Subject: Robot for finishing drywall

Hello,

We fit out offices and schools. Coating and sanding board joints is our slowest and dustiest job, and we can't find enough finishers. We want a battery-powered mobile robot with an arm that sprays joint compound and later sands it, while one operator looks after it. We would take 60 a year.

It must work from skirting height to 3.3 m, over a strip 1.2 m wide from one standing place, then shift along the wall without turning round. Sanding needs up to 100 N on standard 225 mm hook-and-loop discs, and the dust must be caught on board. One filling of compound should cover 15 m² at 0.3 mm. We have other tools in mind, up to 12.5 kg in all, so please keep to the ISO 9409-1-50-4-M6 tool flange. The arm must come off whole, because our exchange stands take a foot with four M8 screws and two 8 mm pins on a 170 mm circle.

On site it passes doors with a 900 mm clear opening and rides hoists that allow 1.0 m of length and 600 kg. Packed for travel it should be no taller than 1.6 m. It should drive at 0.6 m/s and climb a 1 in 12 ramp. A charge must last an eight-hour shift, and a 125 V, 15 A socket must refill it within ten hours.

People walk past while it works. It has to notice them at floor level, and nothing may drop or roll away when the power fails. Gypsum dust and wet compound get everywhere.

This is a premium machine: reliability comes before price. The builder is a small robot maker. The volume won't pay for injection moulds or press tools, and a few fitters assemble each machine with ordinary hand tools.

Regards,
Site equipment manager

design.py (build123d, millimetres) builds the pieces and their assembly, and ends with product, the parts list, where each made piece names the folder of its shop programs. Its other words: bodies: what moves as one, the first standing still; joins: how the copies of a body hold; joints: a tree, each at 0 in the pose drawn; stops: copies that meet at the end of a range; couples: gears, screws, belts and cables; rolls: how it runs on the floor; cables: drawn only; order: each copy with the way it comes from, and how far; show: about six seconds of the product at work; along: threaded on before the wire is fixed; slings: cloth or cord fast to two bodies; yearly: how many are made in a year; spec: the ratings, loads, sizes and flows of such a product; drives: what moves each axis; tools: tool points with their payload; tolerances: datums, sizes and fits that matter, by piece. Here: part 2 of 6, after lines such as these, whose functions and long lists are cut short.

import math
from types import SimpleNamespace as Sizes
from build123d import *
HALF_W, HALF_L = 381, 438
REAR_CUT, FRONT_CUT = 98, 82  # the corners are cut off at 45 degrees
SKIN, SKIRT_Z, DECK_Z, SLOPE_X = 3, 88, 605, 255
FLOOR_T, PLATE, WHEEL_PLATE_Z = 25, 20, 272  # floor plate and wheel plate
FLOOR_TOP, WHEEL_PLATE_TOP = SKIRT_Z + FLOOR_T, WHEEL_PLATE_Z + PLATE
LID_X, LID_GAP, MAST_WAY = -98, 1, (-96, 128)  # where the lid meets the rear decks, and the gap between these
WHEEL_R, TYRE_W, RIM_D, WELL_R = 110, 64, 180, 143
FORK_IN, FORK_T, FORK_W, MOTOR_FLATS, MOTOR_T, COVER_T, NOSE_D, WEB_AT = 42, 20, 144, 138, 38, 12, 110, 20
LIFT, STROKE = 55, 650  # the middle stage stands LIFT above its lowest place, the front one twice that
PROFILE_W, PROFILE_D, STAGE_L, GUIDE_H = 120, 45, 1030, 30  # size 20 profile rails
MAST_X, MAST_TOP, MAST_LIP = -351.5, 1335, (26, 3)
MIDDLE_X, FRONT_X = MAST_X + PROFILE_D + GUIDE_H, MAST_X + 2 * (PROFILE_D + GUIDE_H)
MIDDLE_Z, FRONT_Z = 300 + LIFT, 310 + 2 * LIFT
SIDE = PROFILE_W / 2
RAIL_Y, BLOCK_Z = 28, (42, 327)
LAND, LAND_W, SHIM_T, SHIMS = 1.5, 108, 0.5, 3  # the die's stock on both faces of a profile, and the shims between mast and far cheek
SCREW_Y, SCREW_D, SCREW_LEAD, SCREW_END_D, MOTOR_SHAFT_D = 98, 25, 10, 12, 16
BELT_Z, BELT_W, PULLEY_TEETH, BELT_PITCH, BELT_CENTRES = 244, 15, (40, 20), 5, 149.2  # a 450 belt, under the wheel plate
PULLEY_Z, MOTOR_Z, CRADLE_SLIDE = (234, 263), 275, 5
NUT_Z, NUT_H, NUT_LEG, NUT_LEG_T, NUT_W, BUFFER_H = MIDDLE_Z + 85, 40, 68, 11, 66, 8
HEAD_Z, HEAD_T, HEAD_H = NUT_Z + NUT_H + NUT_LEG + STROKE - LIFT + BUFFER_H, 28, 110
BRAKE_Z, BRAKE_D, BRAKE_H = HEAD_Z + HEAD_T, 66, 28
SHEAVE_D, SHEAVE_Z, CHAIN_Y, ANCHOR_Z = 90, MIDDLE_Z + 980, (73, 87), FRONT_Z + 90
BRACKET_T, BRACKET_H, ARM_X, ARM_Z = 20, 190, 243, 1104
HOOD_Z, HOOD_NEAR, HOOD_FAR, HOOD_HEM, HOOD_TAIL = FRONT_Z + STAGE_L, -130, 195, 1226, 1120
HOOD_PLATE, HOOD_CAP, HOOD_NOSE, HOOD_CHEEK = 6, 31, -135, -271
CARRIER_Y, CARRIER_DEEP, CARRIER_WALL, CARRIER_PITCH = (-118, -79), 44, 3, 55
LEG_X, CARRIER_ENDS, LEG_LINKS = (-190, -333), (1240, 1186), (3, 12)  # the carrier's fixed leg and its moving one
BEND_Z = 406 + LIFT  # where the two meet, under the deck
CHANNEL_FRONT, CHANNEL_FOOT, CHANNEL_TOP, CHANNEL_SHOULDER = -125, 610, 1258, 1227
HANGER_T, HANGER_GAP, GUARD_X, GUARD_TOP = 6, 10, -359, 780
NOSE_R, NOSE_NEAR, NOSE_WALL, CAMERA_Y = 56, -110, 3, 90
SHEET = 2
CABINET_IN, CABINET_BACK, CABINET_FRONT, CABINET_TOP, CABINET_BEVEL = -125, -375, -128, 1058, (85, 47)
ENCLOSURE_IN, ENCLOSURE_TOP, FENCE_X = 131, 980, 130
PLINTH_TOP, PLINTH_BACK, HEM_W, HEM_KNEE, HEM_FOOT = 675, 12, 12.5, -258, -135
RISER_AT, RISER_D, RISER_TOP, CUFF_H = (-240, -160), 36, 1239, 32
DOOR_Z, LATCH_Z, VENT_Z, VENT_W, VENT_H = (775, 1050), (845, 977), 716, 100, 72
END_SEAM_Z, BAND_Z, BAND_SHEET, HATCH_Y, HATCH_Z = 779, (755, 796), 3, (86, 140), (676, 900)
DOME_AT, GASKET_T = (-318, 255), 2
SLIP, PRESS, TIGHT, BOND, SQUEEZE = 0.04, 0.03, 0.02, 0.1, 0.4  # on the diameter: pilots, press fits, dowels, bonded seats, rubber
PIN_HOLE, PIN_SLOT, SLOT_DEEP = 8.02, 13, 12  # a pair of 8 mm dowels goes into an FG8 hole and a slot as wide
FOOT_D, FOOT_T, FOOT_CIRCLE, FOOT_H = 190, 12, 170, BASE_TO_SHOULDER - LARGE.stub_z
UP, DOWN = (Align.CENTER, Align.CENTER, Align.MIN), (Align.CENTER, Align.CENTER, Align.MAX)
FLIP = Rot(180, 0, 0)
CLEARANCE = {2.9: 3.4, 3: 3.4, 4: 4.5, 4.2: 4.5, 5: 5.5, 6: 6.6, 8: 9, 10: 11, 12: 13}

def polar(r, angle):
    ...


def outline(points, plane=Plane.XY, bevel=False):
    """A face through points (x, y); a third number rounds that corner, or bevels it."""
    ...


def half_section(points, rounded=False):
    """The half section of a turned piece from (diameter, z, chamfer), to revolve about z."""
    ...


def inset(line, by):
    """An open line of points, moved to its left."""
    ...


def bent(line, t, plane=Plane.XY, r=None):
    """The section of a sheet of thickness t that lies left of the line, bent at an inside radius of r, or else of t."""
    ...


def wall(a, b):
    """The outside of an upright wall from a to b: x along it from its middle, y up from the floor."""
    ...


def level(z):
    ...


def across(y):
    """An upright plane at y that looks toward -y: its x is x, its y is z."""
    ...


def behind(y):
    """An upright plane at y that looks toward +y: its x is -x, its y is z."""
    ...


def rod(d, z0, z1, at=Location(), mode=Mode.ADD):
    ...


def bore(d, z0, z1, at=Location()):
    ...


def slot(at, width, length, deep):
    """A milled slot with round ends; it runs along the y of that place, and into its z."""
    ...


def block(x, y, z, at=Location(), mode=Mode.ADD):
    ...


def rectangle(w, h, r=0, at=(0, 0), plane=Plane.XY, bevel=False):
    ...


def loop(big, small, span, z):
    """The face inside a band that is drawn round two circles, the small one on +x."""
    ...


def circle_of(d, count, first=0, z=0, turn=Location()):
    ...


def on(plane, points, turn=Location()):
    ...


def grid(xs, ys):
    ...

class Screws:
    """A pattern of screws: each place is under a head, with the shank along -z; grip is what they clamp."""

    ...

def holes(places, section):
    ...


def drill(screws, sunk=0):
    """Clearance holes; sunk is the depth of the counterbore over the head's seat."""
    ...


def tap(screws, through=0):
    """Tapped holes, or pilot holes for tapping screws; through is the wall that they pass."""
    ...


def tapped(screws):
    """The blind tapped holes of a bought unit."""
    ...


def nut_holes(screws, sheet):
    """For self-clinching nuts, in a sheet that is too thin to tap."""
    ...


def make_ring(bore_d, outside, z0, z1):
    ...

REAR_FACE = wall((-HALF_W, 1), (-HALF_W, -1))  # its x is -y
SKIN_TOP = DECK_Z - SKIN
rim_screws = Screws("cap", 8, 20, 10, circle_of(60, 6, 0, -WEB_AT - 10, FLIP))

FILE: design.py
def make_rim():
    with BuildPart() as rim:
        revolve(half_section([(35, -WEB_AT - 10), (150, -WEB_AT - 10), (154, -TYRE_W / 2), (RIM_D, -TYRE_W / 2, 1), (RIM_D, TYRE_W / 2, 1), (164, TYRE_W / 2, 0.5), (156, -WEB_AT, 3), (35, -WEB_AT, 0.5)]), Axis.Z)
        drill(rim_screws)
    return rim.part


def make_tyre():
    """Its rounded shoulders are drawn as two bevels each"""
    shoulder = [(2 * WHEEL_R - 12, TYRE_W / 2), (2 * WHEEL_R - 3.5, TYRE_W / 2 - 1.8), (2 * WHEEL_R, TYRE_W / 2 - 6)]
    with BuildPart() as tyre:
        revolve(half_section([(RIM_D + BOND, -TYRE_W / 2), *[(d, -z) for d, z in shoulder], *shoulder[::-1], (RIM_D + BOND, TYRE_W / 2)]), Axis.Z)
    return tyre.part


# ================================================================ lift: each profile is drawn from the middle of its foot
MAST, MIDDLE, FRONT = Pos(MAST_X, 0, WHEEL_PLATE_TOP), Pos(MIDDLE_X, 0, MIDDLE_Z), Pos(FRONT_X, 0, FRONT_Z)
FACE, FACE_WALL, SIDE_WALL, WEB = PROFILE_D / 2, 8, 10, 6
VOIDS = [(PROFILE_D - 2 * FACE_WALL, SIDE - SIDE_WALL - WEB / 2, 2, (0, side * (SIDE - SIDE_WALL + WEB / 2) / 2)) for side in (-1, 1)]
RAIL_B, BLOCK_B = 20, 44
RIBS = {side: (width / 2 + 0.5 - RAIL_Y, RAIL_Y - width / 2) for side, width in ((1, RAIL_B), (-1, BLOCK_B))}  # by the face that they stand on
GUIDE_RAILS = {stage: [base * Pos(FACE, y, z) for y in (-RAIL_Y, RAIL_Y)] for stage, base, z in (("mast", MAST, MIDDLE_Z - LIFT - WHEEL_PLATE_TOP), ("middle", MIDDLE, 0))}
GUIDE_BLOCKS = [Pos(-FACE - GUIDE_H, y, z) for y in (-RAIL_Y, RAIL_Y) for z in BLOCK_Z]
rail_screws = Screws("cap", 5, 16, 9, on(Plane.YZ.offset(9), grid((0,), range(35, STAGE_L, 60))))
block_screws = Screws("cap", 5, 14, FACE_WALL, on(Plane.YZ.offset(GUIDE_H + FACE_WALL), grid((-16, 16), (-18, 18))))
CHEEK_X, CHEEK_T, CHEEK_TOP, CHEEK_GAP = (-HALF_W + SKIN, -312), 10, SKIN_TOP - 2, SHIMS * SHIM_T
FAR_CHEEK = Pos(0, PROFILE_W + CHEEK_GAP + CHEEK_T, 0)
cheek_screws = [Screws("cap", 8, 25, CHEEK_T + gap, on(plane(side * (SIDE + gap + CHEEK_T)), grid((-side * MAST_X,), (325, 405, 490, 570)))) for plane, side, gap in ((across, -1, 0), (behind, 1, CHEEK_GAP))]
SCREW_AXIS, MOTOR_AXIS = Pos(MIDDLE_X, SCREW_Y, 0), Pos(MIDDLE_X + BELT_CENTRES, SCREW_Y, 0)
SUPPORT_D, JOURNAL_Z, NUT_TOP = 40, (WHEEL_PLATE_TOP - 18, WHEEL_PLATE_TOP + 17), NUT_Z + NUT_H
BUMPER_L = HEAD_Z - (NUT_TOP + 10 + STROKE - LIFT)  # it meets the nut's flange at the end of the stroke
CRADLE_L, CRADLE_W, CRADLE_EAR, CRADLE_T = 82, 98, 21, 10
support_screws = Screws("cap", 5, 25, 15, circle_of(50, 4, 45, WHEEL_PLATE_TOP + 15)).at(SCREW_AXIS)
lift_motor_screws = Screws("cap", 6, 20, 10, circle_of(90, 4, 45, MOTOR_Z + 10)).at(MOTOR_AXIS)  # 80 frame servo: circle 90, pilot 70
cradle_screws = Screws("cap", 8, 25, CRADLE_T + 1.6, on(level(WHEEL_PLATE_TOP + CRADLE_T + 1.6), grid((-22, 22), (-59, 59)))).at(MOTOR_AXIS)
nut_screws = Screws("cap", 6, 25, 10, [Pos(*polar(25.5, a + b), NUT_TOP + 10) for a in (0, 180) for b in (-45, 0, 45)]).at(SCREW_AXIS)  # DIN 69051 flanged nut, form B: six holes on 51, 48 across its flats
nut_bracket_screws = Screws("countersunk", 8, 25, NUT_LEG_T - 0.5, on(behind(SIDE + NUT_LEG_T - 0.5), grid((-MIDDLE_X - 10, -MIDDLE_X + 10), (NUT_TOP + 22, NUT_TOP + 46))))
head_screws = Screws("cap", 8, 30, 20, on(behind(SIDE + 20), grid((-MAST_X - 8, -MAST_X + 8), (HEAD_Z + 40, HEAD_Z + 100))))
HEAD_PINS = on(behind(SIDE - SIDE_WALL), grid((-MAST_X,), (HEAD_Z + 56, HEAD_Z + 84)))
brake_screws = Screws("cap", 4, 40, BRAKE_H, circle_of(58, 3, 90, BRAKE_Z + BRAKE_H)).at(SCREW_AXIS)
belt_guard_screws = Screws("tapping", 4.2, 32, PLATE, on(level(WHEEL_PLATE_TOP), [(-300, 143), (-190, 143), (-190, 104)]))
anchor_screws = Screws("cap", 8, 45, 35, on(behind(SIDE + 35), grid((-FRONT_X + 6,), (ANCHOR_Z + 12, ANCHOR_Z + 36))))
SHEAVE_AXIS = behind(SIDE).location * Pos(-MIDDLE_X, SHEAVE_Z)
sheave_screw = Screws("cap", 8, 50, 38, [SHEAVE_AXIS * Pos(0, 0, 38)])
CHAIN_X = (MIDDLE_X - SHEAVE_D / 2, MIDDLE_X + SHEAVE_D / 2)
chain_bolts = [Screws("cap", 8, 16, 0, on(level(z), grid((x,), CHAIN_Y))) for x, z in zip(CHAIN_X, (HEAD_Z + HEAD_T, ANCHOR_Z + 48))]
bracket_screws = Screws("cap", 10, 30, BRACKET_T, on(behind(SIDE + BRACKET_T), grid((-FRONT_X,), (1140, 1200, 1260, 1320))))
BRACKET_PINS = on(behind(SIDE - 10), grid((-FRONT_X,), (1170, 1290)))
FOOT = across(SIDE).location * Pos(ARM_X, ARM_Z)
foot_screws = Screws("cap", 8, 30, FOOT_T, circle_of(FOOT_CIRCLE, 4, 45, FOOT_T))
FOOT_PINS = circle_of(FOOT_CIRCLE, 2, 90, -10)
BRACKET_SLOT, FOOT_SLOT = (pins[1] * Pos(0, 0, 10) for pins in (BRACKET_PINS, FOOT_PINS))
CARRIER_X, CARRIER_R, CARRIER_MIDDLE = sum(LEG_X) / 2, (LEG_X[0] - LEG_X[1]) / 2, sum(CARRIER_Y) / 2
LEG_FEET = [end - links * CARRIER_PITCH for end, links in zip(CARRIER_ENDS, LEG_LINKS)]  # the links above these never reach the bend
CARRIER_L = round((sum(CARRIER_ENDS) - 2 * BEND_Z + math.pi * CARRIER_R) / CARRIER_PITCH)
CHANNEL_Y, CHANNEL_WEB, HANGER_Y = CABINET_IN + SHEET, LEG_X[0] + CARRIER_DEEP / 2, -SIDE - HANGER_GAP - HANGER_T
channel_screws = Screws("button", 5, 8, SHEET, on(behind(CHANNEL_Y + SHEET), grid((-(CHANNEL_WEB + CHANNEL_FRONT) / 2,), (700, 850, 990))))
carrier_screws = [Screws("button", 5, 8, SHEET, on(Plane.YZ.offset(CHANNEL_WEB + SHEET), grid((CARRIER_Y[1] - 12,), (CARRIER_ENDS[0] - 16, CARRIER_ENDS[0] - 40)))),
                  Screws("countersunk", 4, 50, HANGER_Y - CARRIER_Y[0], on(across(CARRIER_Y[0]), grid((LEG_X[1] - 16, LEG_X[1] + 16), [CARRIER_ENDS[1] - 14 - k * CARRIER_PITCH for k in range(3)])))]
hanger_screws = Screws("countersunk", 6, 25, HANGER_T + HANGER_GAP, on(across(HANGER_Y), grid((FRONT_X - 6,), (1130, 1190))))
mast_guard_screws = Screws("button", 4, 8, SHEET, on(behind(CHANNEL_Y + SHEET), grid((-GUARD_X - 12,), (700, GUARD_TOP - 15))))
side_panel_screws = Screws("countersunk", 3, 10, SHEET, on(across(-SIDE - SHEET), grid((FRONT_X - 14,), (1299, 1359))))
hood_screws = Screws("cap", 5, 16, HOOD_PLATE, on(level(HOOD_Z + HOOD_PLATE), grid((FRONT_X - 14, FRONT_X + 14), (-SIDE + SIDE_WALL / 2, SIDE - SIDE_WALL / 2))))
LIMIT_SWITCHES = [behind(y).location * Pos(-MAST_X - 16.5, z) for y, z in ((SIDE + CHEEK_GAP + CHEEK_T, NUT_Z - LIFT + 3), (SIDE, HEAD_Z - 23))]  # they see the nut bracket
switch_screws = Screws("cap", 4, 20, 12, on(level(12), grid((0,), (-12, 12))))


def profile(length, rails=False, blocks=False):
    """The extruded section of mast and stages: two voids beside a web. Both faces are milled; a rib stays as the shoulder for the far rail, and one for the far blocks."""
    extrude(rectangle(PROFILE_D, PROFILE_W, 4), length)
    extrude([rectangle(*void) for void in VOIDS], length, mode=Mode.SUBTRACT)
    for side in [1] * rails + [-1] * blocks:
        block((side * FACE, side * (FACE + LAND)), RIBS[side], (0, length))


def block_seats():
    screws = block_screws.at(*GUIDE_BLOCKS)
    drill(screws)
    holes(screws.places, [(0, FACE), (9.5, FACE), (9.5, PROFILE_D), (0, PROFILE_D)])  # the driver's way through the front wall


def make_mast():
    with BuildPart() as mast:
        profile(MAST_TOP - WHEEL_PLATE_TOP, rails=True)
        block((FACE - 4, FACE + MAST_LIP[0]), (-SIDE, MAST_LIP[1] - SIDE), (0, MAST_TOP - WHEEL_PLATE_TOP))  # its near side runs on, between rails and cable carrier
        tap(rail_screws.at(*GUIDE_RAILS["mast"]).seen_from(MAST), FACE_WALL)
        for screws in (*cheek_screws, head_screws):
            tap(screws.seen_from(MAST), SIDE_WALL)
        tap(switch_screws.at(LIMIT_SWITCHES[1]).seen_from(MAST))
        for pin in HEAD_PINS:
            bore(8 - TIGHT, 0, SIDE_WALL, MAST.inverse() * pin)
    return mast.part


def make_middle_stage():
    with BuildPart() as stage:
        profile(STAGE_L, rails=True, blocks=True)
        block_seats()
        tap(rail_screws.at(*GUIDE_RAILS["middle"]).seen_from(MIDDLE), FACE_WALL)
        for screws in (nut_bracket_screws, sheave_screw):
            tap(screws.seen_from(MIDDLE), SIDE_WALL + 4)
    return stage.part


def make_front_stage():
    with BuildPart() as stage:
        profile(STAGE_L, blocks=True)
        block_seats()
        for screws in (anchor_screws, bracket_screws, hanger_screws):
            tap(screws.seen_from(FRONT), SIDE_WALL)
        for screws in (hood_screws, side_panel_screws):
            tap(screws.seen_from(FRONT))
        for pin in BRACKET_PINS:
            bore(8 - TIGHT, 0, 10, FRONT.inverse() * pin)
    return stage.part


def make_mast_cheek():
    with BuildPart() as cheek:
        extrude(outline([(CHEEK_X[0], WHEEL_PLATE_TOP), (CHEEK_X[1], WHEEL_PLATE_TOP), (CHEEK_X[1], CHEEK_TOP, 10), (CHEEK_X[0], CHEEK_TOP)], across(-SIDE)), CHEEK_T)
        drill(cheek_screws[0])
        tap(switch_screws.at(LIMIT_SWITCHES[0]).seen_from(FAR_CHEEK), CHEEK_T)
    return cheek.part


def make_mast_shim():
    """As many go between mast and far cheek as fill the gap that welding has left"""
    with BuildPart() as shim:
        extrude(rectangle(PROFILE_D - 8, CHEEK_TOP - WHEEL_PLATE_TOP, 3, (-MAST_X, (CHEEK_TOP + WHEEL_PLATE_TOP) / 2), behind(SIDE)), SHIM_T)
        drill(cheek_screws[1])
    return shim.part


def make_guide_rail():
    with BuildPart() as rail:
        extrude(outline([(0, -10), (9, -10), (11.5, -8), (14, -10), (17.5, -10), (17.5, 10), (14, 10), (11.5, 8), (9, 10), (0, 10)]), STAGE_L)
        holes(rail_screws.places, [(0, 9), (9.5, 9), (9.5, 0), (6, 0), (6, -9), (0, -9)])
    return rail.part


def make_guide_block():
    with BuildPart() as carriage:
        block((4.6, GUIDE_H), (-BLOCK_B / 2, BLOCK_B / 2), (-38.5, 38.5))
        extrude(outline([(0, -10.05), (9.1, -10.05), (11.5, -8.1), (13.9, -10.05), (17.55, -10.05), (17.55, 10.05), (13.9, 10.05), (11.5, 8.1), (9.1, 10.05), (0, 10.05)]), 40, both=True, mode=Mode.SUBTRACT)
        tapped(block_screws)
    return carriage.part


def make_screw_support():
    """Fixed-end unit FK15, with two angular-contact bearings."""
    with BuildPart() as support:
        extrude(rectangle(52, 52, 5, plane=level(WHEEL_PLATE_TOP), bevel=True), 15)
        rod(SUPPORT_D, WHEEL_PLATE_TOP - 17, WHEEL_PLATE_TOP)
        bore(24.4, *JOURNAL_Z)
        drill(support_screws.seen_from(SCREW_AXIS))
    return support.part


def make_ball_screw():
    """Its lower end has the journal, the M15 x 1 thread and the keyed pulley seat for an FK15; its upper end floats, and has the brake's keyed seat."""
    top = BRAKE_Z + BRAKE_H
    with BuildPart() as screw:
        revolve(half_section([(0, PULLEY_Z[0]), (SCREW_END_D, PULLEY_Z[0], 0.5), (SCREW_END_D, PULLEY_Z[1]), (15, PULLEY_Z[1], 0.5), (15, JOURNAL_Z[1]), (SCREW_D, JOURNAL_Z[1]), (SCREW_D, HEAD_Z - 2), (20, HEAD_Z - 2),
                              (20, BRAKE_Z - 9), (15 - TIGHT, BRAKE_Z - 9), (15 - TIGHT, BRAKE_Z + 1, 0.5), (SCREW_END_D, BRAKE_Z + 1), (SCREW_END_D, top, 0.5), (0, top)]), Axis.Z)
        key_seat(SCREW_END_D)
        key_seat(SCREW_END_D, (BRAKE_Z + 2, top))
    return screw.part


def make_screw_brake():
    """Holds the screw itself when the power goes."""
    with BuildPart() as brake:
        rod(BRAKE_D, BRAKE_Z, BRAKE_Z + BRAKE_H)
        rod(46, BRAKE_Z, BRAKE_Z + BRAKE_H + 12)
        bore(26.4, BRAKE_Z, BRAKE_Z + BRAKE_H + 2)
        drill(brake_screws.seen_from(SCREW_AXIS))
    return brake.part


def make_screw_brake_hub():
    ends = (BRAKE_Z + 1, BRAKE_Z + BRAKE_H)
    with BuildPart() as hub:
        add(make_ring(SCREW_END_D + TIGHT, 26, *ends))
        keyway(SCREW_END_D, ends)
    return hub.part


def make_ball_nut():
    with BuildPart() as nut:
        rod(62, NUT_TOP, NUT_TOP + 10)
        block((-31, 31), (-24, 24), (NUT_TOP, NUT_TOP + 10), mode=Mode.INTERSECT)
        rod(40 - SLIP, NUT_Z - 12, NUT_TOP)
        bore(SCREW_D + 0.1, NUT_Z - 12, NUT_TOP + 10)
        drill(nut_screws.seen_from(SCREW_AXIS))
    return nut.part


def make_nut_bracket():
    with BuildPart() as bracket:
        extrude(rectangle(NUT_W, NUT_W, 4, (MIDDLE_X, SIDE + NUT_W / 2), level(NUT_Z)), NUT_H + NUT_LEG)
        block((MIDDLE_X - NUT_W / 2, MIDDLE_X + NUT_W / 2), (SIDE + NUT_LEG_T, SIDE + NUT_W), (NUT_TOP, NUT_TOP + NUT_LEG), mode=Mode.SUBTRACT)
        bore(40, NUT_Z, NUT_TOP, SCREW_AXIS)
        tap(nut_screws)
        drill(nut_bracket_screws)
    return bracket.part


def make_screw_head():
    """Carries the screw's upper bearing, its brake and the fixed ends of the chains; the bumper under it stops the nut."""
    x0, x1, nose, far = MAST_X - FACE, MAST_X + FACE, MIDDLE_X + BRAKE_D / 2, SCREW_Y + BRAKE_D / 2 + 3
    with BuildPart() as head:
        extrude(outline([(x0, SIDE), (x1, SIDE), (x1 + 8, SIDE + 4, 12), (nose, SIDE + 4, 3), (nose, far, 20), (MIDDLE_X - 20, far, 20), (x0, SIDE + 20)], level(HEAD_Z)), HEAD_T)
        block((x0, x1), (SIDE, SIDE + 20), (HEAD_Z, HEAD_Z + HEAD_H))
        bore(27, HEAD_Z, BRAKE_Z - 10, SCREW_AXIS)
        bore(32 + SLIP, BRAKE_Z - 10, BRAKE_Z, SCREW_AXIS)
        drill(head_screws)
        tap(chain_bolts[0], HEAD_T)
        tap(brake_screws)
        for pin in HEAD_PINS:
            bore(8 - TIGHT, SIDE_WALL, SIDE_WALL + 20, pin)
    return head.part


def make_chain_anchor():
    with BuildPart() as anchor:
        extrude(rectangle(46, 35, 3, (FRONT_X - 17, SIDE + 17.5), level(ANCHOR_Z)), 48)
        drill(anchor_screws)
        tap(chain_bolts[1])
    return anchor.part


def make_chain_bolt():
    """Threaded end fitting of a leaf chain."""
    with BuildPart() as bolt:
        rod(8, -16, 0)
        block((-5, 5), (-5, 5), (0, 22))
    return bolt.part


def make_sheave():
    rim, seat, grooves = SHEAVE_D + 6, 32 - TIGHT, []
    for y in CHAIN_Y:
        grooves += [(rim, y - SIDE - 5), (SHEAVE_D - 8, y - SIDE - 5), (SHEAVE_D - 8, y - SIDE + 5), (rim, y - SIDE + 5)]
    with BuildPart() as sheave:
        revolve(half_section([(seat, 4, 0.5), (rim, 4, 0.5), *grooves, (rim, 36, 0.5), (seat, 36, 0.5), (seat, 29), (28, 29), (28, 11), (seat, 11)]), Axis.Z)
    return sheave.part


def make_sheave_axle():
    with BuildPart() as axle:
        revolve(half_section([(8.5, 0), (36, 0, 0.3), (36, 3, 0.3), (23.5, 3), (23.5, 4), (20 - SLIP, 4), (20 - SLIP, 36, 0.4), (8.5, 36)]), Axis.Z)
    return axle.part


def pulley_d(teeth):
    return teeth * BELT_PITCH / math.pi - 1.14  # over the teeth of a 5M pulley


KEYS = {SCREW_END_D: (4, 7.5), MOTOR_SHAFT_D: (5, 10)}  # DIN 6885: width, and top of the key from the axis


def key_seat(d, ends=PULLEY_Z):
    width, top = KEYS[d]
    block((-width / 2 + 0.02, width / 2 - 0.02), (-top, 0), (ends[0] + 1, ends[1] - 3))


def keyway(d, ends=PULLEY_Z):
    width, top = KEYS[d]
    block((-width / 2, width / 2), (-top - 0.3, 0), ends, mode=Mode.SUBTRACT)


def pulley_screw(d):
    """It sits in the hub, under the belt's track, and bears on the key."""
    length = 16 if d == SCREW_END_D else 5
    return Screws("set", 4, length, 0, [across(-KEYS[d][1] - length).location * Pos(0, PULLEY_Z[0] + 4)])


def make_pulley(teeth, bore_d):
    d, z0, z1, (low, top) = pulley_d(teeth), BELT_Z - 0.5, BELT_Z + BELT_W + 0.5, PULLEY_Z
    with BuildPart() as pulley:
        revolve(half_section([(bore_d, low), (d - 2, low), (d - 2, z0 - 1), (d + 5, z0 - 1), (d + 5, z0), (d, z0), (d, z1), (d + 5, z1), (d + 5, z1 + 1), (d - 2, z1 + 1), (d - 2, top), (bore_d, top)]), Axis.Z)
        keyway(bore_d)
        screw = pulley_screw(bore_d)
        bore(4, -screw.length - 1, 10, screw.places[0])
    return pulley.part


def make_belt():
    with BuildPart() as belt:
        for grow, mode in ((2, Mode.ADD), (0, Mode.SUBTRACT)):
            extrude(loop(*(pulley_d(teeth) / 2 + grow for teeth in PULLEY_TEETH), BELT_CENTRES, BELT_Z), BELT_W, mode=mode)
    return belt.part


def make_belt_guard():
    """Shuts belt and pulleys in under the wheel plate"""
    rear, front, low = MIDDLE_X - 40.5, MOTOR_AXIS.position.X + CRADLE_L / 2 + CRADLE_SLIDE + 3, PULLEY_Z[0] - 7
    with BuildPart() as guard:
        for less, mode in ((0, Mode.ADD), (2.5, Mode.SUBTRACT)):
            extrude(rectangle(front - rear - 2 * less, CRADLE_W + 10 - 2 * less, 4 - less, ((rear + front) / 2, SCREW_Y), level(low + less)), WHEEL_PLATE_Z - low - less, mode=mode)
        for place in belt_guard_screws.places:
            rod(14, low - WHEEL_PLATE_TOP, -PLATE, place)
        tap(belt_guard_screws)
    return guard.part

def make_motor_cradle():
    """Hangs the lift motor in the wheel plate's window. Its slots set the belt's tension; with it lifted out, the belt comes off the screw's free end."""
    top, side = WHEEL_PLATE_TOP + CRADLE_T, CRADLE_W / 2
    with BuildPart() as cradle:
        extrude(rectangle(CRADLE_L, CRADLE_W + 2 * CRADLE_EAR, 5, plane=level(WHEEL_PLATE_TOP)), CRADLE_T)
        block((-CRADLE_L / 2, CRADLE_L / 2), (-side, side), (MOTOR_Z - CRADLE_T, top))
        block((-CRADLE_L / 2, CRADLE_L / 2), (8 - side, side - 8), (MOTOR_Z, top), mode=Mode.SUBTRACT)
        bore(70, MOTOR_Z - CRADLE_T, MOTOR_Z)
        tap(lift_motor_screws.seen_from(MOTOR_AXIS), CRADLE_T)
        with BuildSketch(level(top)):
            with Locations(*[tuple(place.position)[:2] for place in cradle_screws.seen_from(MOTOR_AXIS).places]):
                SlotCenterToCenter(2 * CRADLE_SLIDE, CLEARANCE[8])
        extrude(amount=-CRADLE_T, mode=Mode.SUBTRACT)
    return cradle.part


def make_lift_motor():
    with BuildPart() as motor:
        extrude(rectangle(80, 80, 4, plane=level(MOTOR_Z)), 10)
        extrude(rectangle(80, 80, 26, plane=level(MOTOR_Z), bevel=True), 170)
        rod(70 - SLIP, MOTOR_Z - 3, MOTOR_Z)
        block((-16, 16), (-12, 12), (MOTOR_Z + 170, MOTOR_Z + 184))
        bore(MOTOR_SHAFT_D + 0.2, MOTOR_Z - 3, MOTOR_Z + 30)
        drill(lift_motor_screws.seen_from(MOTOR_AXIS))
    return motor.part


def make_lift_motor_shaft():
    with BuildPart() as shaft:
        rod(MOTOR_SHAFT_D, PULLEY_Z[0], MOTOR_Z + 29.5)
        key_seat(MOTOR_SHAFT_D)
    return shaft.part


def make_limit_switch():
    with BuildPart() as switch:
        extrude(rectangle(16, 40, 2), 12)
        rod(8, 0, 23.5, Pos(0, 0, 6) * Rot(0, -90, 0))  # its sensing face
        drill(switch_screws)
    return switch.part


def make_arm_bracket():
    top, low, root, nose = ARM_Z + BRACKET_H / 2, ARM_Z - BRACKET_H / 2, FRONT_X - FACE, ARM_X + 102
    with BuildPart() as bracket:
        with BuildSketch(across(SIDE)):
            add(outline([(root, 1118), (-170, 1118, 20), (5, low, 20), (nose - 36, low, 8), (nose, low + 36, 8), (nose, top - 36, 8), (nose - 36, top, 8), (0, top, 20), (-170, 1342, 10), (root, 1342)]))
            with Locations((-45, 1145), (87, 1115)):
                Circle(41, mode=Mode.SUBTRACT)
            with Locations((20, 1035), (20, 1166), (135, 1166)):  # for cable ties
                Circle(2.75, mode=Mode.SUBTRACT)
        extrude(amount=-BRACKET_T)
        drill(bracket_screws)
        tap(foot_screws.at(FOOT), BRACKET_T)
        bore(PIN_HOLE, 10, 10 + BRACKET_T, BRACKET_PINS[0])
        slot(BRACKET_SLOT, PIN_HOLE, PIN_SLOT, SLOT_DEEP)
        for pin in FOOT_PINS:
            bore(8 - TIGHT, 10 - BRACKET_T, 10, FOOT * pin)
    return bracket.part


def make_carrier_channel():
    """Stands on the cabinet's inner wall. The lines rise in it out of the base, and it holds the carrier's fixed end."""
    web_top = CARRIER_ENDS[0] - 4
    with BuildPart() as channel:
        extrude(bent([(CHANNEL_WEB, CARRIER_Y[1]), (CHANNEL_WEB, CHANNEL_Y), (CHANNEL_FRONT, CHANNEL_Y), (CHANNEL_FRONT, CHANNEL_Y + 20)], SHEET, level(CHANNEL_FOOT)), CHANNEL_TOP - CHANNEL_FOOT)
        extrude(outline([(CHANNEL_WEB, web_top), (CHANNEL_WEB + 5, web_top), (CHANNEL_WEB + 5, CHANNEL_TOP), (CHANNEL_WEB, CHANNEL_TOP)], across(CHANNEL_Y)), -50, mode=Mode.SUBTRACT)
        extrude(outline([(CHANNEL_WEB + 9, CHANNEL_TOP), (CHANNEL_FRONT - 5, CHANNEL_SHOULDER), (CHANNEL_FRONT, CHANNEL_SHOULDER), (CHANNEL_FRONT, CHANNEL_TOP)], across(CHANNEL_Y)), -50, mode=Mode.SUBTRACT)
        drill(channel_screws)
        drill(carrier_screws[0])
    return channel.part


def make_carrier_hanger():
    """Reaches back from the front stage, past the middle one, and holds the carrier's moving end."""
    rear, top, low = LEG_X[1] - CARRIER_DEEP / 2 - 2, CARRIER_ENDS[1], CARRIER_ENDS[1] - 3 * CARRIER_PITCH + 20
    with BuildPart() as hanger:
        extrude(outline([(rear, low, 4), (rear + 48, low, 4), (rear + 110, 1116, 10), (FRONT_X + 8, 1116, 6), (FRONT_X + 8, top + 36, 6), (rear + 36, top + 36, 6), (rear, top, 4)], across(HANGER_Y)), -HANGER_T)
        drill(hanger_screws)
        tap(carrier_screws[1], HANGER_T)
    return hanger.part


def make_carrier_leg(k):
    """One plastic link chain hangs in a U from the channel to the hanger. These are the links of its fixed leg (0) or its moving one (1)
    that stay straight at every height of the lift; each leg is drawn as one piece"""
    (y0, y1), x, top, foot, half = CARRIER_Y, LEG_X[k], CARRIER_ENDS[k], LEG_FEET[k], CARRIER_DEEP / 2
    pins = [top - 44 - n * CARRIER_PITCH for n in range(LEG_LINKS[k])]
    with BuildSketch(across(y0)) as seams:  # each link's round cheek laps the next
        for z in pins:
            with Locations((x, z)):
                Circle(half + 4)
                Circle(half + 1, mode=Mode.SUBTRACT)
            add(rectangle(3 * half, half + 4, 0, (x, z - half / 2 - 2)), mode=Mode.SUBTRACT)
        with Locations(*grid((x,), pins)):
            Circle(8)
            Circle(6, mode=Mode.SUBTRACT)
    with BuildPart() as leg:
        block((x - half, x + half), CARRIER_Y, (foot, top))
        block((x - half + CARRIER_WALL, x + half - CARRIER_WALL), (y0 + CARRIER_WALL, y1 - CARRIER_WALL), (foot, top), mode=Mode.SUBTRACT)
        for z in pins:  # the gaps between the links' bars
            block((x - half, x + half), (y0 + CARRIER_WALL, y1 - CARRIER_WALL), (z - 8, z - 2), mode=Mode.SUBTRACT)
        extrude(seams.sketch, -1.8, mode=Mode.SUBTRACT)
        if k:
            for place in carrier_screws[1].places:
                rod(10, y0 - HANGER_Y, 0, place)
            drill(carrier_screws[1])
        else:
            block((x + half - 7, x + half), (y1 - 20, y1), (top - 46, top))
            tap(carrier_screws[0], 7)
    return leg.part


def make_mast_guard():
    """Shuts the gap between mast and cabinet, behind the carrier, and holds the cabinet's inner wall down on the deck."""
    edge = -SIDE - 2
    with BuildPart() as guard:
        extrude(bent([(GUARD_X, edge), (GUARD_X, CHANNEL_Y), (GUARD_X + 20, CHANNEL_Y)], SHEET, level(PLINTH_TOP)), GUARD_TOP - PLINTH_TOP)
        block((GUARD_X, GUARD_X + SHEET), (CHANNEL_Y + 5, edge), (PLINTH_TOP - 3, PLINTH_TOP))
        extrude(bent([(GUARD_X - 19, DECK_Z), (GUARD_X + SHEET, DECK_Z), (GUARD_X + SHEET, PLINTH_TOP - 3)], SHEET, across(edge)), edge - CHANNEL_Y - 1)
        drill(mast_guard_screws)
        drill(cabinet_screws[-1])
    return guard.part


def make_side_panel():
    """Closes the front stage's near side under the camera housing; a slot outlines the oval by which it is screwed on."""
    rear, front, window = HOOD_CHEEK + 9, -153, (-224, 1335)
    with BuildPart() as panel:
        extrude(outline([(rear, HOOD_HEM + 10, 4), (front, HOOD_HEM + 10, 4), (front, HOOD_Z - 52, 4), (-184, HOOD_Z - 52), (-184, HOOD_Z - 10), (rear, HOOD_Z - 10, 4)], across(-SIDE)), SHEET)
        with BuildSketch(across(-SIDE)):
            add(rectangle(46, 128, 22, window))
            add(rectangle(38, 120, 18, window), mode=Mode.SUBTRACT)
            add(rectangle(20, 70, 0, (window[0] - 20, window[1])), mode=Mode.SUBTRACT)
            with Locations((-191, 1331)):
                Circle(1.75)
        extrude(amount=SHEET, mode=Mode.SUBTRACT)
        drill(side_panel_screws)
    return panel.part


# ---------------------------------------------------------------- hood
HOOD_LINE = [(HOOD_NOSE, HOOD_FAR), (-HALF_W + 20, HOOD_FAR), (-HALF_W, HOOD_FAR - 20), (-HALF_W, HOOD_NEAR + 22), (-HALF_W + 22, HOOD_NEAR), (HOOD_CHEEK, HOOD_NEAR)]
HOOD_STEP = [(HOOD_CHEEK, NOSE_NEAR - 2), (HOOD_NOSE - 32, NOSE_NEAR - 2), (HOOD_NOSE, NOSE_NEAR + 30)]
NOSE = Pos(HOOD_NOSE - NOSE_R, NOSE_NEAR + NOSE_R, HOOD_Z)  # the lines turn round it
HOOD_ROOF, HOOD_BACK = HOOD_Z + HOOD_PLATE, -HALF_W + SHEET
PANEL_Y, PANEL_TOP, PANEL_LAP = (-20, 110), 1426, 20
hood_panel_screws = Screws("countersunk", 3, 6, SHEET, on(REAR_FACE, grid((10 - PANEL_Y[0], -10 - PANEL_Y[1]), (HOOD_HEM + 20, PANEL_TOP + 10)) + [(-sum(PANEL_Y) / 2, PANEL_TOP + 10)]))
hood_tie_screws = Screws("countersunk", 3, 8, SHEET, on(across(HOOD_NEAR), [(-279, 1292), (-279, 1392), (-314, 1442)]))
cap_screws = Screws("cap", 4, 10, 4, on(level(HOOD_ROOF + 4), [(-335, -85), (-335, 150), (-180, 150), (-170, 0)]))
camera_housing_screws = Screws("tapping", 4.2, 16, HOOD_PLATE, on(level(HOOD_ROOF), [(HOOD_CHEEK - 11, NOSE_NEAR - 4), (HOOD_NOSE - 12, CAMERA_Y - 58), (HOOD_NOSE - 12, CAMERA_Y + 56)]))
camera_screws = Screws("cap", 3, 10, 4, on(level(HOOD_Z - 50), grid((-153,), (CAMERA_Y - 22, CAMERA_Y + 22)), FLIP))


def make_hood_plate():
    with BuildPart() as plate:
        edge = inset(HOOD_LINE, SHEET)
        extrude(outline([edge[0], *[(*p, SHEET) for p in edge[1:-1]], edge[-1], *HOOD_STEP], level(HOOD_Z)), HOOD_PLATE)
        drill(hood_screws)
        drill(camera_housing_screws)
        tap(cap_screws, HOOD_PLATE)
    return plate.part


def make_hood_skirt():
    with BuildPart() as skirt:
        extrude(bent(HOOD_LINE, SHEET, level(HOOD_TAIL)), HOOD_ROOF - HOOD_TAIL)
        block((-HALF_W, HOOD_NOSE), (HOOD_NEAR, 110), (HOOD_TAIL, HOOD_HEM), mode=Mode.SUBTRACT)
        block((-HALF_W, HOOD_BACK), PANEL_Y, (HOOD_HEM, PANEL_TOP), mode=Mode.SUBTRACT)
        for plane, u, length in ((across(HOOD_NEAR), -316, 30), (REAR_FACE, 78, 25)):  # slots over the hem
            extrude(rectangle(length, 3, 1.2, (u, HOOD_HEM + 7), plane), -SHEET, mode=Mode.SUBTRACT)
        drill(hood_panel_screws)
        drill(hood_tie_screws)
    return skirt.part


def make_hood_panel():
    """Lies behind the opening in the hood's back, and has the oval window."""
    with BuildPart() as panel:
        block((HOOD_BACK, HOOD_BACK + SHEET), (PANEL_Y[0] - PANEL_LAP, PANEL_Y[1] + PANEL_LAP), (HOOD_HEM, PANEL_TOP + PANEL_LAP))
        extrude(rectangle(68, 142, 34, (-35, 1333), REAR_FACE), -2 * SHEET, mode=Mode.SUBTRACT)
        nut_holes(hood_panel_screws, SHEET)
    return panel.part


def make_hood_cap():
    rim = HOOD_LINE + HOOD_STEP
    shrunk = lambda by: inset(rim[-1:] + rim + rim[:1], by)[1:-1]
    with BuildPart() as cap:
        for wall_t, mode in ((0, Mode.ADD), (3, Mode.SUBTRACT)):
            loft([outline(shrunk(by + wall_t), level(HOOD_ROOF + z)) for by, z in ((0, 0), (0, 8), (17, HOOD_CAP - wall_t))], ruled=True, mode=mode)
        for place in cap_screws.places:
            rod(14, -4, HOOD_CAP - 5, place)
        drill(cap_screws, HOOD_CAP)
    return cap.part


def make_camera_housing():
    """Leads the hoses and cables round the front stage, under the hood's nose; its far end holds the camera."""
    rear, far, low, lip = HOOD_CHEEK - 18, CAMERA_Y - 52, HOOD_Z - 80, (-152, -84)
    nose = lambda less, z: outline([(rear, NOSE_NEAR + less), (HOOD_NOSE - less, NOSE_NEAR + less, NOSE_R - less), (HOOD_NOSE - less, far), (rear, far)], level(z))
    under = outline([(rear, low), (rear, HOOD_Z - 44), (-255, HOOD_Z - 44), (-210, HOOD_Z - 60, 40), (HOOD_NOSE, HOOD_Z - 62), (HOOD_NOSE, low)], across(NOSE_NEAR))
    with BuildPart() as housing:
        extrude(nose(0, low), HOOD_Z - low)
        extrude(under, NOSE_NEAR - lip[1], mode=Mode.SUBTRACT)
        block((rear, lip[0]), (lip[1], far), (low, HOOD_Z - 61), mode=Mode.SUBTRACT)
        extrude(nose(NOSE_WALL, HOOD_Z - 55), 55, mode=Mode.SUBTRACT)
        block((rear, -205), (NOSE_NEAR + NOSE_WALL, far), (low, HOOD_Z), mode=Mode.SUBTRACT)  # they come up here
        block((rear, HOOD_NOSE - NOSE_WALL - 1), (-SIDE - 3, far), (low, HOOD_Z), mode=Mode.SUBTRACT)  # and go down here
        block((-174, HOOD_NOSE), (far, CAMERA_Y + 64), (HOOD_Z - 50, HOOD_Z))
        block((-170, HOOD_NOSE), (CAMERA_Y - 47, CAMERA_Y + 47), (HOOD_Z - 46, HOOD_Z - 16), mode=Mode.SUBTRACT)  # the camera's bay
        bore(10, -10, 0, across(far).location * Pos(-160, HOOD_Z - 33.5))  # its cable's way
        rod(13, -HOOD_PLATE - 18, -HOOD_PLATE, camera_housing_screws.places[0])
        block((HOOD_NOSE - 19, HOOD_NOSE), (far - 13, far), (HOOD_Z - 18, HOOD_Z))
        tap(camera_housing_screws)
        drill(camera_screws)
    return housing.part


def make_camera():
    with BuildPart() as camera:
        extrude(rectangle(90, 25, 6, (CAMERA_Y, HOOD_Z - 33.5), Plane.YZ.offset(-164)), 25)
        with Locations(*on(Plane.YZ.offset(-139), grid((CAMERA_Y - 30, CAMERA_Y, CAMERA_Y + 30), (HOOD_Z - 33.5,)))):
            Cylinder(5, 1, align=DOWN, mode=Mode.SUBTRACT)
        tap(camera_screws)
    return camera.part


# ================================================================ cabinet (near) and enclosure (far)
END_Y, SEAM_Y = HALF_L - SHEET, HALF_L - 55
CABINET_LINE = [(CABINET_BACK, CABINET_IN), (CABINET_BACK, -HALF_L + REAR_CUT - 3), (-HALF_W + REAR_CUT + 1, -END_Y), (CABINET_FRONT, -END_Y), (CABINET_FRONT, CABINET_IN)]
ENCLOSURE_LINE = [(CABINET_FRONT, ENCLOSURE_IN), *[(x, -y) for x, y in CABINET_LINE[-2:0:-1]], (CABINET_BACK, SIDE + 22)]
CABINET_REAR, CABINET_CORNER, CABINET_END = Plane(REAR_FACE.location * Pos(0, 0, -HALF_W - CABINET_BACK)), wall(*CABINET_LINE[1:3]), across(-END_Y)  # the x of the first is -y
CORNER_HALF, EAVES = math.dist(*CABINET_LINE[1:3]) / 2, CABINET_TOP - SHEET
VENTS = [CABINET_REAR.location * Pos(280, VENT_Z), CABINET_CORNER.location * Pos(0, VENT_Z), CABINET_END.location * Pos(-196, VENT_Z)]
GRILLE, GRILLE_SIZE = CABINET_REAR.location * Pos(-205, 790), (126, 212)
LATCHES = [CABINET_END.location * Pos(-190, z) for z in LATCH_Z]  # at the wide end of each pocket
KEEPERS = [CABINET_CORNER.location * Pos(CORNER_HALF - 24, z, SHEET) for z in LATCH_Z]
HINGE = CABINET_REAR.location * Pos(-CABINET_IN + 22, sum(DOOR_Z) / 2)
STOP_BUTTON, KEY_SWITCH = (Pos(-180, y, ENCLOSURE_TOP) for y in (330, 260))
FITTINGS = {name: (neck, CABINET_REAR.location * Pos(-y, z, -PLINTH_BACK)) for name, neck, y, z in (("Fill coupling", 25, 150, 642), ("Air coupling", 16, 188, 638), ("Drain valve", 16, 232, 636))}
FITTING_TAIL, ROOF_WAY, ROOF_WAY_D = 26, Pos(*RISER_AT, CABINET_TOP), RISER_D + 6
POCKET_L, POCKET_DEEP, BAIL_L, DOOR_SWING = 88, 17, 116, 181.3  # the open door lies against the mast
KNUCKLE, BAIL_PIVOT = Pos(0, 0, 2.8) * Rot(-90, 0, 0), Pos(-68, 0, -6) * Rot(-90, 0, 0)
POCKET = [(0, -35.5), (0, 35.5), (-POCKET_L, 24), (-POCKET_L, -24)]
FOOT_LINE = {-1: CABINET_IN + 15, 1: ENCLOSURE_IN - 17}
cabinet_screws, fence_screws, front_screws = ({side: Screws("button", 5, 8, SHEET, on(level(DECK_Z + SHEET), points(side))) for side in (-1, 1)} for points in (
    lambda side: grid((GUARD_X - 10,) if side < 0 else (), (FOOT_LINE[side],)), lambda side: grid((-20, 100), (FOOT_LINE[side],)), lambda side: grid((CABINET_FRONT + 15,), (side * 160, side * 365))))
vent_screws = Screws("tapping", 2.9, 6.5, 3, on(level(3), [(-45, -31), (-45, 31), (45, -31), (45, 31)]))
grille_screws = Screws("tapping", 2.9, 6.5, 3, on(level(3), [(0, -100), (0, 100), (-57, 0), (57, 0)]))
pocket_screws = Screws("tapping", 4.2, 13, SHEET, on(Plane.XY, [(-44, -38), (-44, 38), (8, 0)]))
latch_screws = Screws("tapping", 2.9, 9.5, 1.5, on(level(-POCKET_DEEP + 1.5), grid((-58,), (-12, 12))))
keeper_screws = Screws("tapping", 2.9, 6.5, 1.5, on(level(1.5), grid((-4,), (-9, 9))))
hinge_screws = [Screws("countersunk", 3, 6, 1.5, on(level(z + 1.5), grid((u,), (-110, 0, 110)))) for u, z in ((-11, 0), (11, SHEET))]
plinth_screws = {side: Screws("tapping", 4.2, 9.5, SHEET, on(Plane.YZ.offset(CABINET_FRONT), grid((side * (END_Y - PLINTH_BACK - 16),), (622, 656))) +
                              on(across(ENCLOSURE_IN - SHEET) if side > 0 else behind(CABINET_IN + SHEET), grid((side * (CABINET_BACK + PLINTH_BACK + 16),), (630, 658)))) for side in (-1, 1)}
dome_screws = Screws("tapping", 4.2, 13, 4 + GASKET_T, on(level(ENCLOSURE_TOP + GASKET_T + 4), [(DOME_AT[0] + 45 * k, DOME_AT[1] - 45 * k) for k in (-1, 1)]))
band_screws = Screws("countersunk", 3, 6, SHEET, on(CABINET_END, grid((-229, -179), (END_SEAM_Z - 16, END_SEAM_Z + 11))) + on(CABINET_CORNER, [(0, END_SEAM_Z - 16)]) + on(CABINET_REAR, grid((191, 266), (END_SEAM_Z - 16,))))
hatch_screws = Screws("countersunk", 3, 6, SHEET, on(CABINET_REAR.offset(SHEET), grid((-123,), (733, 843))))
enclosure_tie_screw = Screws("countersunk", 3, 8, SHEET, on(CABINET_REAR, [(-160, 944)]))
JAMB, TRIM_Z = CORNER_HALF - 20, (708, 790)  # the doorway's edge on the corner face, and the far fence's edge trim


def hem(face, a, b, angle, corners):
    """A strip that is folded inward along a wall's lower edge, from a to b; corners are those of its free edge, along the fold and across it."""
    length = math.dist(a, b)
    at = face.location * Pos(*a, -2 * SHEET) * Rot(0, 0, math.degrees(math.atan2(b[1] - a[1], b[0] - a[0])))
    add(at * Solid.revolve(rectangle(length, SHEET, 0, (length / 2, 1.5 * SHEET), Plane.XZ), angle, Axis.X))
    extrude(at * Rot(angle, 0, 0) * outline([(0, 0), *[(u % length, -w) for u, w in corners], (length, 0)], level(SHEET)), SHEET)


def undercut(side):
    """Over the plinth the wall folds inward in a sloped facet, along the rear, the corner and the end; there the facet runs down to the deck."""
    extrude(outline([(-HALF_W, DECK_Z), (HEM_FOOT, DECK_Z), (HEM_KNEE, PLINTH_TOP), (-HALF_W, PLINTH_TOP)], Plane.XZ), HALF_L, both=True, mode=Mode.SUBTRACT)
    slope, mitred = Vector(HEM_FOOT - HEM_KNEE, DECK_Z - PLINTH_TOP), [(3, HEM_W), (-3, HEM_W)]
    with BuildPart() as hems:
        for face, start, end in ((CABINET_REAR, -CABINET_IN if side < 0 else ENCLOSURE_LINE[-1][1], -CABINET_LINE[1][1] - 2.5), (CABINET_CORNER, 2.5 - CORNER_HALF, CORNER_HALF - 2.5), (CABINET_END, CABINET_LINE[2][0] + 2.5, HEM_KNEE - 1.5)):
            hem(face, (start, PLINTH_TOP), (end, PLINTH_TOP), 45, mitred)
        hem(CABINET_END, *[(HEM_KNEE + k * slope.X, PLINTH_TOP + k * slope.Y) for k in (0.012, 0.91)], 25, [(3, HEM_W), (104, 18), (-3, 7)])
    add(hems.part if side < 0 else hems.part.mirror(Plane.XZ))
    drill(plinth_screws[side])


def make_cabinet_wall(end=False):
    """The wall with the doorway and the vents; or its end, over the seam, which has the latches."""
    run, drop = CABINET_BEVEL
    with BuildPart() as wall_:
        extrude(bent(CABINET_LINE[:-1] + [(CABINET_FRONT, -SEAM_Y)], SHEET, level(DECK_Z)), EAVES - DECK_Z)
        extrude(outline([(CABINET_FRONT - run - 1, EAVES), (CABINET_FRONT - 5, EAVES - drop - 1), (CABINET_FRONT, EAVES - drop - 1), (CABINET_FRONT, EAVES)], Plane.XZ), HALF_L, mode=Mode.SUBTRACT)
        undercut(-1)
        block((-HALF_W, -345), (-HALF_L, CABINET_IN - 29), (DOOR_Z[0] + 12, DOOR_Z[1] - 12), mode=Mode.SUBTRACT)  # the doorway
        extrude(rectangle(90, DOOR_Z[1] - DOOR_Z[0] - 24, 0, (JAMB - 45, sum(DOOR_Z) / 2), CABINET_CORNER), -SHEET, mode=Mode.SUBTRACT)
        for place in LATCHES:
            extrude(place * outline(POCKET), -SHEET, mode=Mode.SUBTRACT)
        for place in VENTS:
            extrude(place * rectangle(VENT_W - 20, VENT_H - 14, 4), -SHEET, mode=Mode.SUBTRACT)
        drill(pocket_screws.at(*LATCHES))
        tap(vent_screws.at(*VENTS), SHEET)
        nut_holes(hinge_screws[0].at(HINGE), SHEET)
        drill(band_screws)
        bore(4.5, -SHEET, 0, CABINET_END.location * Pos(-140, 709))
        seam = 0.5 * end
        block((JAMB + seam, 400), (END_SEAM_Z + seam, CABINET_TOP), (-200, 10), CABINET_CORNER.location, Mode.INTERSECT if end else Mode.SUBTRACT)
    return wall_.part


def make_cabinet_band():
    """Stiffens the wall under the doorway, and laps the seam of its end."""
    line = inset([(CABINET_BACK, CABINET_IN - 50), *CABINET_LINE[1:3], (CABINET_FRONT - 36, -END_Y)], SHEET)
    with BuildPart() as band:
        extrude(bent(line, BAND_SHEET, level(BAND_Z[0])), BAND_Z[1] - BAND_Z[0])
        block((CABINET_BACK, -245), (-HALF_L, CABINET_IN), (DOOR_Z[0] + 12, BAND_Z[1]), mode=Mode.SUBTRACT)
        tap(band_screws, BAND_SHEET)
    return band.part


def make_front(side):
    """The front of cabinet or enclosure is a sheet of its own, because the brake can't close the whole wall"""
    y, top = (CABINET_IN, EAVES - CABINET_BEVEL[1] - 1) if side < 0 else (ENCLOSURE_IN, ENCLOSURE_TOP - SHEET)
    with BuildPart() as front:
        extrude(bent([(CABINET_FRONT - SHEET, top), (CABINET_FRONT - SHEET, DECK_Z), (LID_X - 2, DECK_Z)], SHEET, across(y)), side * (abs(y) - SEAM_Y))
        drill(front_screws[side])
    return front.part


def make_cabinet_roof():
    run, drop = CABINET_BEVEL
    with BuildPart() as roof:
        extrude(bent([(CABINET_FRONT, CABINET_TOP - drop), (CABINET_FRONT - run, CABINET_TOP), (CABINET_BACK, CABINET_TOP)], SHEET, across(CABINET_IN)), END_Y + CABINET_IN)
        extrude(outline([*CABINET_LINE[1:3], (CABINET_BACK, -END_Y)], level(EAVES)), SHEET, mode=Mode.SUBTRACT)
        bore(ROOF_WAY_D, -SHEET, 0, ROOF_WAY)
    return roof.part


def make_fence(side):
    """The inner wall of cabinet or enclosure, which runs on as a fence beside the arm's parking place; its foot is screwed to the deck."""
    y, top, shoulder, nose = (CABINET_IN, CABINET_TOP, 800, 692) if side < 0 else (ENCLOSURE_IN, ENCLOSURE_TOP, 950, 810)
    line = [(y, top), (y, DECK_Z), (y - side * 28, DECK_Z)]
    run, drop = CABINET_BEVEL if side < 0 else (0, 0)
    with BuildPart() as fence:
        x0 = CABINET_BACK + (SHEET if side > 0 else 0)
        extrude(bent(line[::-side], SHEET, Plane.YZ.offset(x0)), FENCE_X - x0)
        edge = [(CABINET_FRONT - run, top)] * (side < 0) + [(CABINET_FRONT, top - drop), (CABINET_FRONT, shoulder), (FENCE_X, nose), (FENCE_X, top)]
        extrude(outline(edge, Plane.XZ), HALF_L, both=True, mode=Mode.SUBTRACT)
        block((x0, -160 if side > 0 else CHANNEL_FRONT + 5), (y - 28, y + 28), (DECK_Z, DECK_Z + 5), mode=Mode.SUBTRACT)
        block((x0, CABINET_BACK + PLINTH_BACK), (y - 28, y + 28), (DECK_Z, PLINTH_TOP + 2), mode=Mode.SUBTRACT)
        if side < 0:
            nut_holes(channel_screws, SHEET)
            nut_holes(mast_guard_screws, SHEET)
        drill(fence_screws[side])
        drill(plinth_screws[side])
    return fence.part


def make_plinth(side):
    line = inset([(x, y) for x, y in CABINET_LINE[:4]], PLINTH_BACK)
    y_in = CABINET_IN if side < 0 else -ENCLOSURE_IN
    line = [(line[0][0] + 28, y_in), (line[0][0], y_in), *line[1:3], (CABINET_FRONT - SHEET, line[3][1]), (CABINET_FRONT - SHEET, line[3][1] + 28)]
    with BuildPart() as plinth:
        extrude(bent(line if side < 0 else [(x, -y) for x, y in line[::-1]], SHEET, level(DECK_Z)), PLINTH_TOP + 2 - DECK_Z)
        tap(plinth_screws[side], SHEET)
        if side > 0:
            for neck, place in FITTINGS.values():
                bore(neck, -SHEET, 0, place)
    return plinth.part


def make_door():
    edge = CABINET_CORNER.from_local_coords((CORNER_HALF - 14, 0))
    with BuildPart() as door:
        extrude(bent(inset([(CABINET_BACK, CABINET_IN - 25), CABINET_LINE[1], (edge.X, edge.Y)], -SHEET), SHEET, level(DOOR_Z[0])), DOOR_Z[1] - DOOR_Z[0])
        for z, way in zip(DOOR_Z, (1, -1)):
            extrude(outline([(CORNER_HALF - 26, z), (CORNER_HALF - 13, z), (CORNER_HALF - 13, z + 13 * way)], CABINET_CORNER), SHEET, mode=Mode.SUBTRACT)
        nut_holes(hinge_screws[1].at(HINGE), SHEET)
        tap(keeper_screws.at(*KEEPERS), SHEET)
    return door.part


def make_hinge(moving):
    """One leaf of the piano hinge; the fixed one holds the pin."""
    half, knuckles = (DOOR_Z[1] - DOOR_Z[0]) / 2 - 6, 9
    side, z, pitch = (1, SHEET, 2 * half / knuckles) if moving else (-1, 0, 2 * half / knuckles)
    with BuildPart() as leaf:
        block((side * 2.9, side * 17), (-half, half), (z, z + 1.5))
        for k in range(moving, knuckles, 2):
            ends = (k * pitch - half + 0.05, (k + 1) * pitch - half - 0.05)
            rod(5.4, *ends, KNUCKLE)
            block((0, side * 3), ends, (z, z + 1.5))
        if moving:
            bore(2.5, -half, half, KNUCKLE)
        else:
            rod(2.4, -half + 1, half - 1, KNUCKLE)
        drill(hinge_screws[moving])
    return leaf.part


def make_latch_pocket():
    with BuildPart() as pocket:
        extrude(outline([(16, -48, 4), (16, 48, 4), (-POCKET_L + 6, 43), (-POCKET_L + 6, -43)], level(-SHEET)), -12)
        extrude(outline([(3, -39), (3, 39), (-POCKET_L + 14, 29), (-POCKET_L + 14, -29)], level(-SHEET)), -POCKET_DEEP - 6)
        extrude(outline([(-40, -30), (-40, 30), (-POCKET_L - 2, 26), (-POCKET_L - 2, -26)], level(-SHEET - 3)), -POCKET_DEEP)
        loft([outline(POCKET, level(-SHEET)), outline([(-24, -22), (-24, 22), (-POCKET_L, 19), (-POCKET_L, -19)], level(-POCKET_DEEP))], mode=Mode.SUBTRACT)
        tap(pocket_screws, 12)
        tap(latch_screws, 9)
    return pocket.part


def make_latch():
    """Over-centre draw latch, shut; its lever is drawn as one with its foot"""
    floor = -POCKET_DEEP
    with BuildPart() as latch:
        block((-82, -50), (-16, 16), (floor, floor + 1.5))
        extrude(outline([(-82, floor + 1), (-56, floor + 1), (-50, -7), (-28, -6, 1), (-28, -3, 1), (-82, -1, 3)], across(7)), 14)
        bore(4.1, -7, 7, BAIL_PIVOT)
        drill(latch_screws)
    return latch.part


def make_latch_bail():
    """Reaches round the corner and over the keeper's post."""
    with BuildPart() as bail:
        rod(4, -10, 10, BAIL_PIVOT)
        for y in (-7.2, 10.2):
            extrude(outline([(-65, -9, 2), (-65, -3, 2), (-80, 4), (-104, 4), (-BAIL_L, -5), (-BAIL_L, -8), (3 - BAIL_L, -8), (3 - BAIL_L, -6), (-103, 1), (-82, 1), (-72, -9, 2)], across(y)), 3)
        block((-BAIL_L, 3 - BAIL_L), (-10.2, 10.2), (-8, -5))
    return bail.part


def make_keeper():
    with BuildPart() as keeper:
        extrude(rectangle(18, 28, 2), 1.5)
        extrude(outline([(-1.7, 1.5), (4.5, 1.5), (11, 8, 1), (8, 11.2, 1)], Plane.XZ), 5, both=True)
        drill(keeper_screws)
    return keeper.part


def mesh(width, high, pitch):
    """A field of six-sided holes."""
    rows, columns = int(high / pitch / 0.866), int(width / pitch)
    cells = [((i - (columns - 1 - k % 2) / 2) * pitch, (k - (rows - 1) / 2) * pitch * 0.866) for k in range(rows) for i in range(columns - k % 2)]
    return [outline([(x + u, y + v) for u, v in (polar(0.41 * pitch, 30 + 60 * k) for k in range(6))]) for x, y in cells]


def make_vent():
    with BuildPart() as vent:
        extrude(rectangle(VENT_W, VENT_H, 4, bevel=True), 3)
        extrude(rectangle(VENT_W - 18, VENT_H - 12, 3, plane=level(2), bevel=True), 1, mode=Mode.SUBTRACT)
        extrude(mesh(VENT_W - 20, VENT_H - 14, 7), 3, mode=Mode.SUBTRACT)
        drill(vent_screws)
    return vent.part


def make_grille():
    with BuildPart() as grille:
        extrude(rectangle(*GRILLE_SIZE, 26, bevel=True), 3)
        extrude([rectangle(4, 140, 0, (x, 0)) for x in range(-45, 46, 9)], 3, mode=Mode.SUBTRACT)
        drill(grille_screws)
    return grille.part


def make_enclosure_wall():
    with BuildPart() as wall_:
        extrude(bent([(CABINET_FRONT, SEAM_Y)] + ENCLOSURE_LINE[1:], SHEET, level(DECK_Z)), ENCLOSURE_TOP - SHEET - DECK_Z)
        undercut(1)
        extrude(GRILLE * rectangle(100, 150, 6), -SHEET, mode=Mode.SUBTRACT)
        extrude(rectangle(24, HATCH_Z[1] - HATCH_Z[0] - 30, 4, (-104, sum(HATCH_Z) / 2), CABINET_REAR), -SHEET, mode=Mode.SUBTRACT)
        tap(grille_screws.at(GRILLE), SHEET)
        nut_holes(hatch_screws, SHEET)
        drill(enclosure_tie_screw)
    return wall_.part


def make_enclosure_hatch():
    """Beside the mast: the ball screw is greased through it."""
    with BuildPart() as hatch:
        extrude(rectangle(HATCH_Y[1] - HATCH_Y[0], HATCH_Z[1] - HATCH_Z[0], 4, (-sum(HATCH_Y) / 2, sum(HATCH_Z) / 2), CABINET_REAR), SHEET)
        drill(hatch_screws)
    return hatch.part


def make_edge_trim():
    with BuildPart() as trim:
        extrude(rectangle(9, SHEET + 3, 1.2, (FENCE_X - 3, ENCLOSURE_IN - SHEET / 2), level(TRIM_Z[0])), TRIM_Z[1] - TRIM_Z[0])
        block((FENCE_X - 9, FENCE_X), (ENCLOSURE_IN - SHEET + 0.1, ENCLOSURE_IN - 0.1), TRIM_Z, mode=Mode.SUBTRACT)
    return trim.part


def make_enclosure_roof():
    with BuildPart() as roof:
        extrude(outline([ENCLOSURE_LINE[0], *[(*p, 2 * SHEET) for p in ENCLOSURE_LINE[1:-1]], (CABINET_BACK, ENCLOSURE_IN)], level(ENCLOSURE_TOP)), -SHEET)
        bore(16, ENCLOSURE_TOP - SHEET, ENCLOSURE_TOP, Pos(*DOME_AT))
        for place in (STOP_BUTTON, KEY_SWITCH):  # IEC 60947 22 mm operators
            bore(22.3, -SHEET, 0, place)
        tap(dome_screws, SHEET)
    return roof.part


def make_antenna():
    with BuildPart() as antenna:
        with Locations((*DOME_AT, ENCLOSURE_TOP + GASKET_T)):
            add(Solid.revolve(half_section([(0, 0), (110, 0), (102, 74, 10), (0, 74)], rounded=True), 360, Axis.Z))
            add(Rot(0, 0, -45) * Solid.extrude(rectangle(142, 16, 7), (0, 0, 4)))
        drill(dome_screws)
    return antenna.part


def make_antenna_gasket():
    at = Pos(*DOME_AT, ENCLOSURE_TOP)
    with BuildPart() as gasket:
        rod(112, 0, GASKET_T, at)
        extrude(at * Rot(0, 0, -45) * rectangle(142, 16, 7), GASKET_T)
        bore(80, 0, GASKET_T, at)
        drill(dome_screws)
    return gasket.part


def make_panel_fitting(neck, head, high):
    """A fitting that its own nut clamps in a sheet: a stop button, a key switch."""
    with BuildPart() as fitting:
        revolve(half_section([(0, -26), (neck, -26), (neck, 0), (neck + 7, 0), (neck + 7, 4), (neck - 2, 4), (neck - 2, high / 2), (head, high / 2), (head, high, 2), (0, high)]), Axis.Z)
    return fitting.part


def hexagon(flats, z0, z1):
    extrude(outline([polar(flats / math.sqrt(3), 60 * k) for k in range(6)], level(z0)), z1 - z0)


def make_fill_coupling():
    """A hand pump fills the hopper through it, with compound or with water to flush."""
    neck = FITTINGS["Fill coupling"][0]
    with BuildPart() as coupling:
        revolve(half_section([(16, -FITTING_TAIL), (neck, -FITTING_TAIL), (neck, 0), (32, 0), (32, 4, 1), (27, 4), (27, 10), (34, 10, 1), (34, 24, 3), (22, 24), (22, 21), (0, 21), (0, 18), (16, 18)]), Axis.Z)
        with Locations(*circle_of(34, 8, 0, 16)):  # the cap's grip
            Box(3, 4, 10, mode=Mode.SUBTRACT)
    return coupling.part

def make_air_coupling():
    """Gives air to blow the filters and the spray tip clean."""
    neck, stem = FITTINGS["Air coupling"][0], Pos(0, 0, 16) * Rot(-90, 0, 0)
    with BuildPart() as coupling:
        revolve(half_section([(6, -FITTING_TAIL), (neck, -FITTING_TAIL), (neck, 0), (18, 0), (18, 22), (23, 22, 1), (23, 34, 2), (12, 34), (12, 24), (6, 24)]), Axis.Z)
        with BuildPart():
            hexagon(22, 0, 7)
            bore(6, 0, 7)
        rod(7, 7, 15, stem)
        extrude(stem * rectangle(28, 7, 3, plane=level(15)), 8)
    return coupling.part


def make_drain_valve():
    """Primes the pump, and lets the pressure out of the compound hose before the gun is changed."""
    neck, stem, spout = FITTINGS["Drain valve"][0], Pos(0, 0, 18) * Rot(-90, 0, 0), Pos(0, 0, 34) * Rot(90, 0, 0)
    with BuildPart() as valve:
        rod(neck, -FITTING_TAIL, 0)
        hexagon(19, 0, 27)
        rod(13, 27, 40)
        rod(9, 0, 16, spout)
        rod(7, 0, 17, stem)
        extrude(stem * outline([(-34, -3.5, 3), (6, -5, 4), (6, 5, 4), (-34, 3.5, 3)], level(16)), 3)
        bore(6, -FITTING_TAIL, 37.5)
        bore(5, 0, 16, spout)
    return valve.part
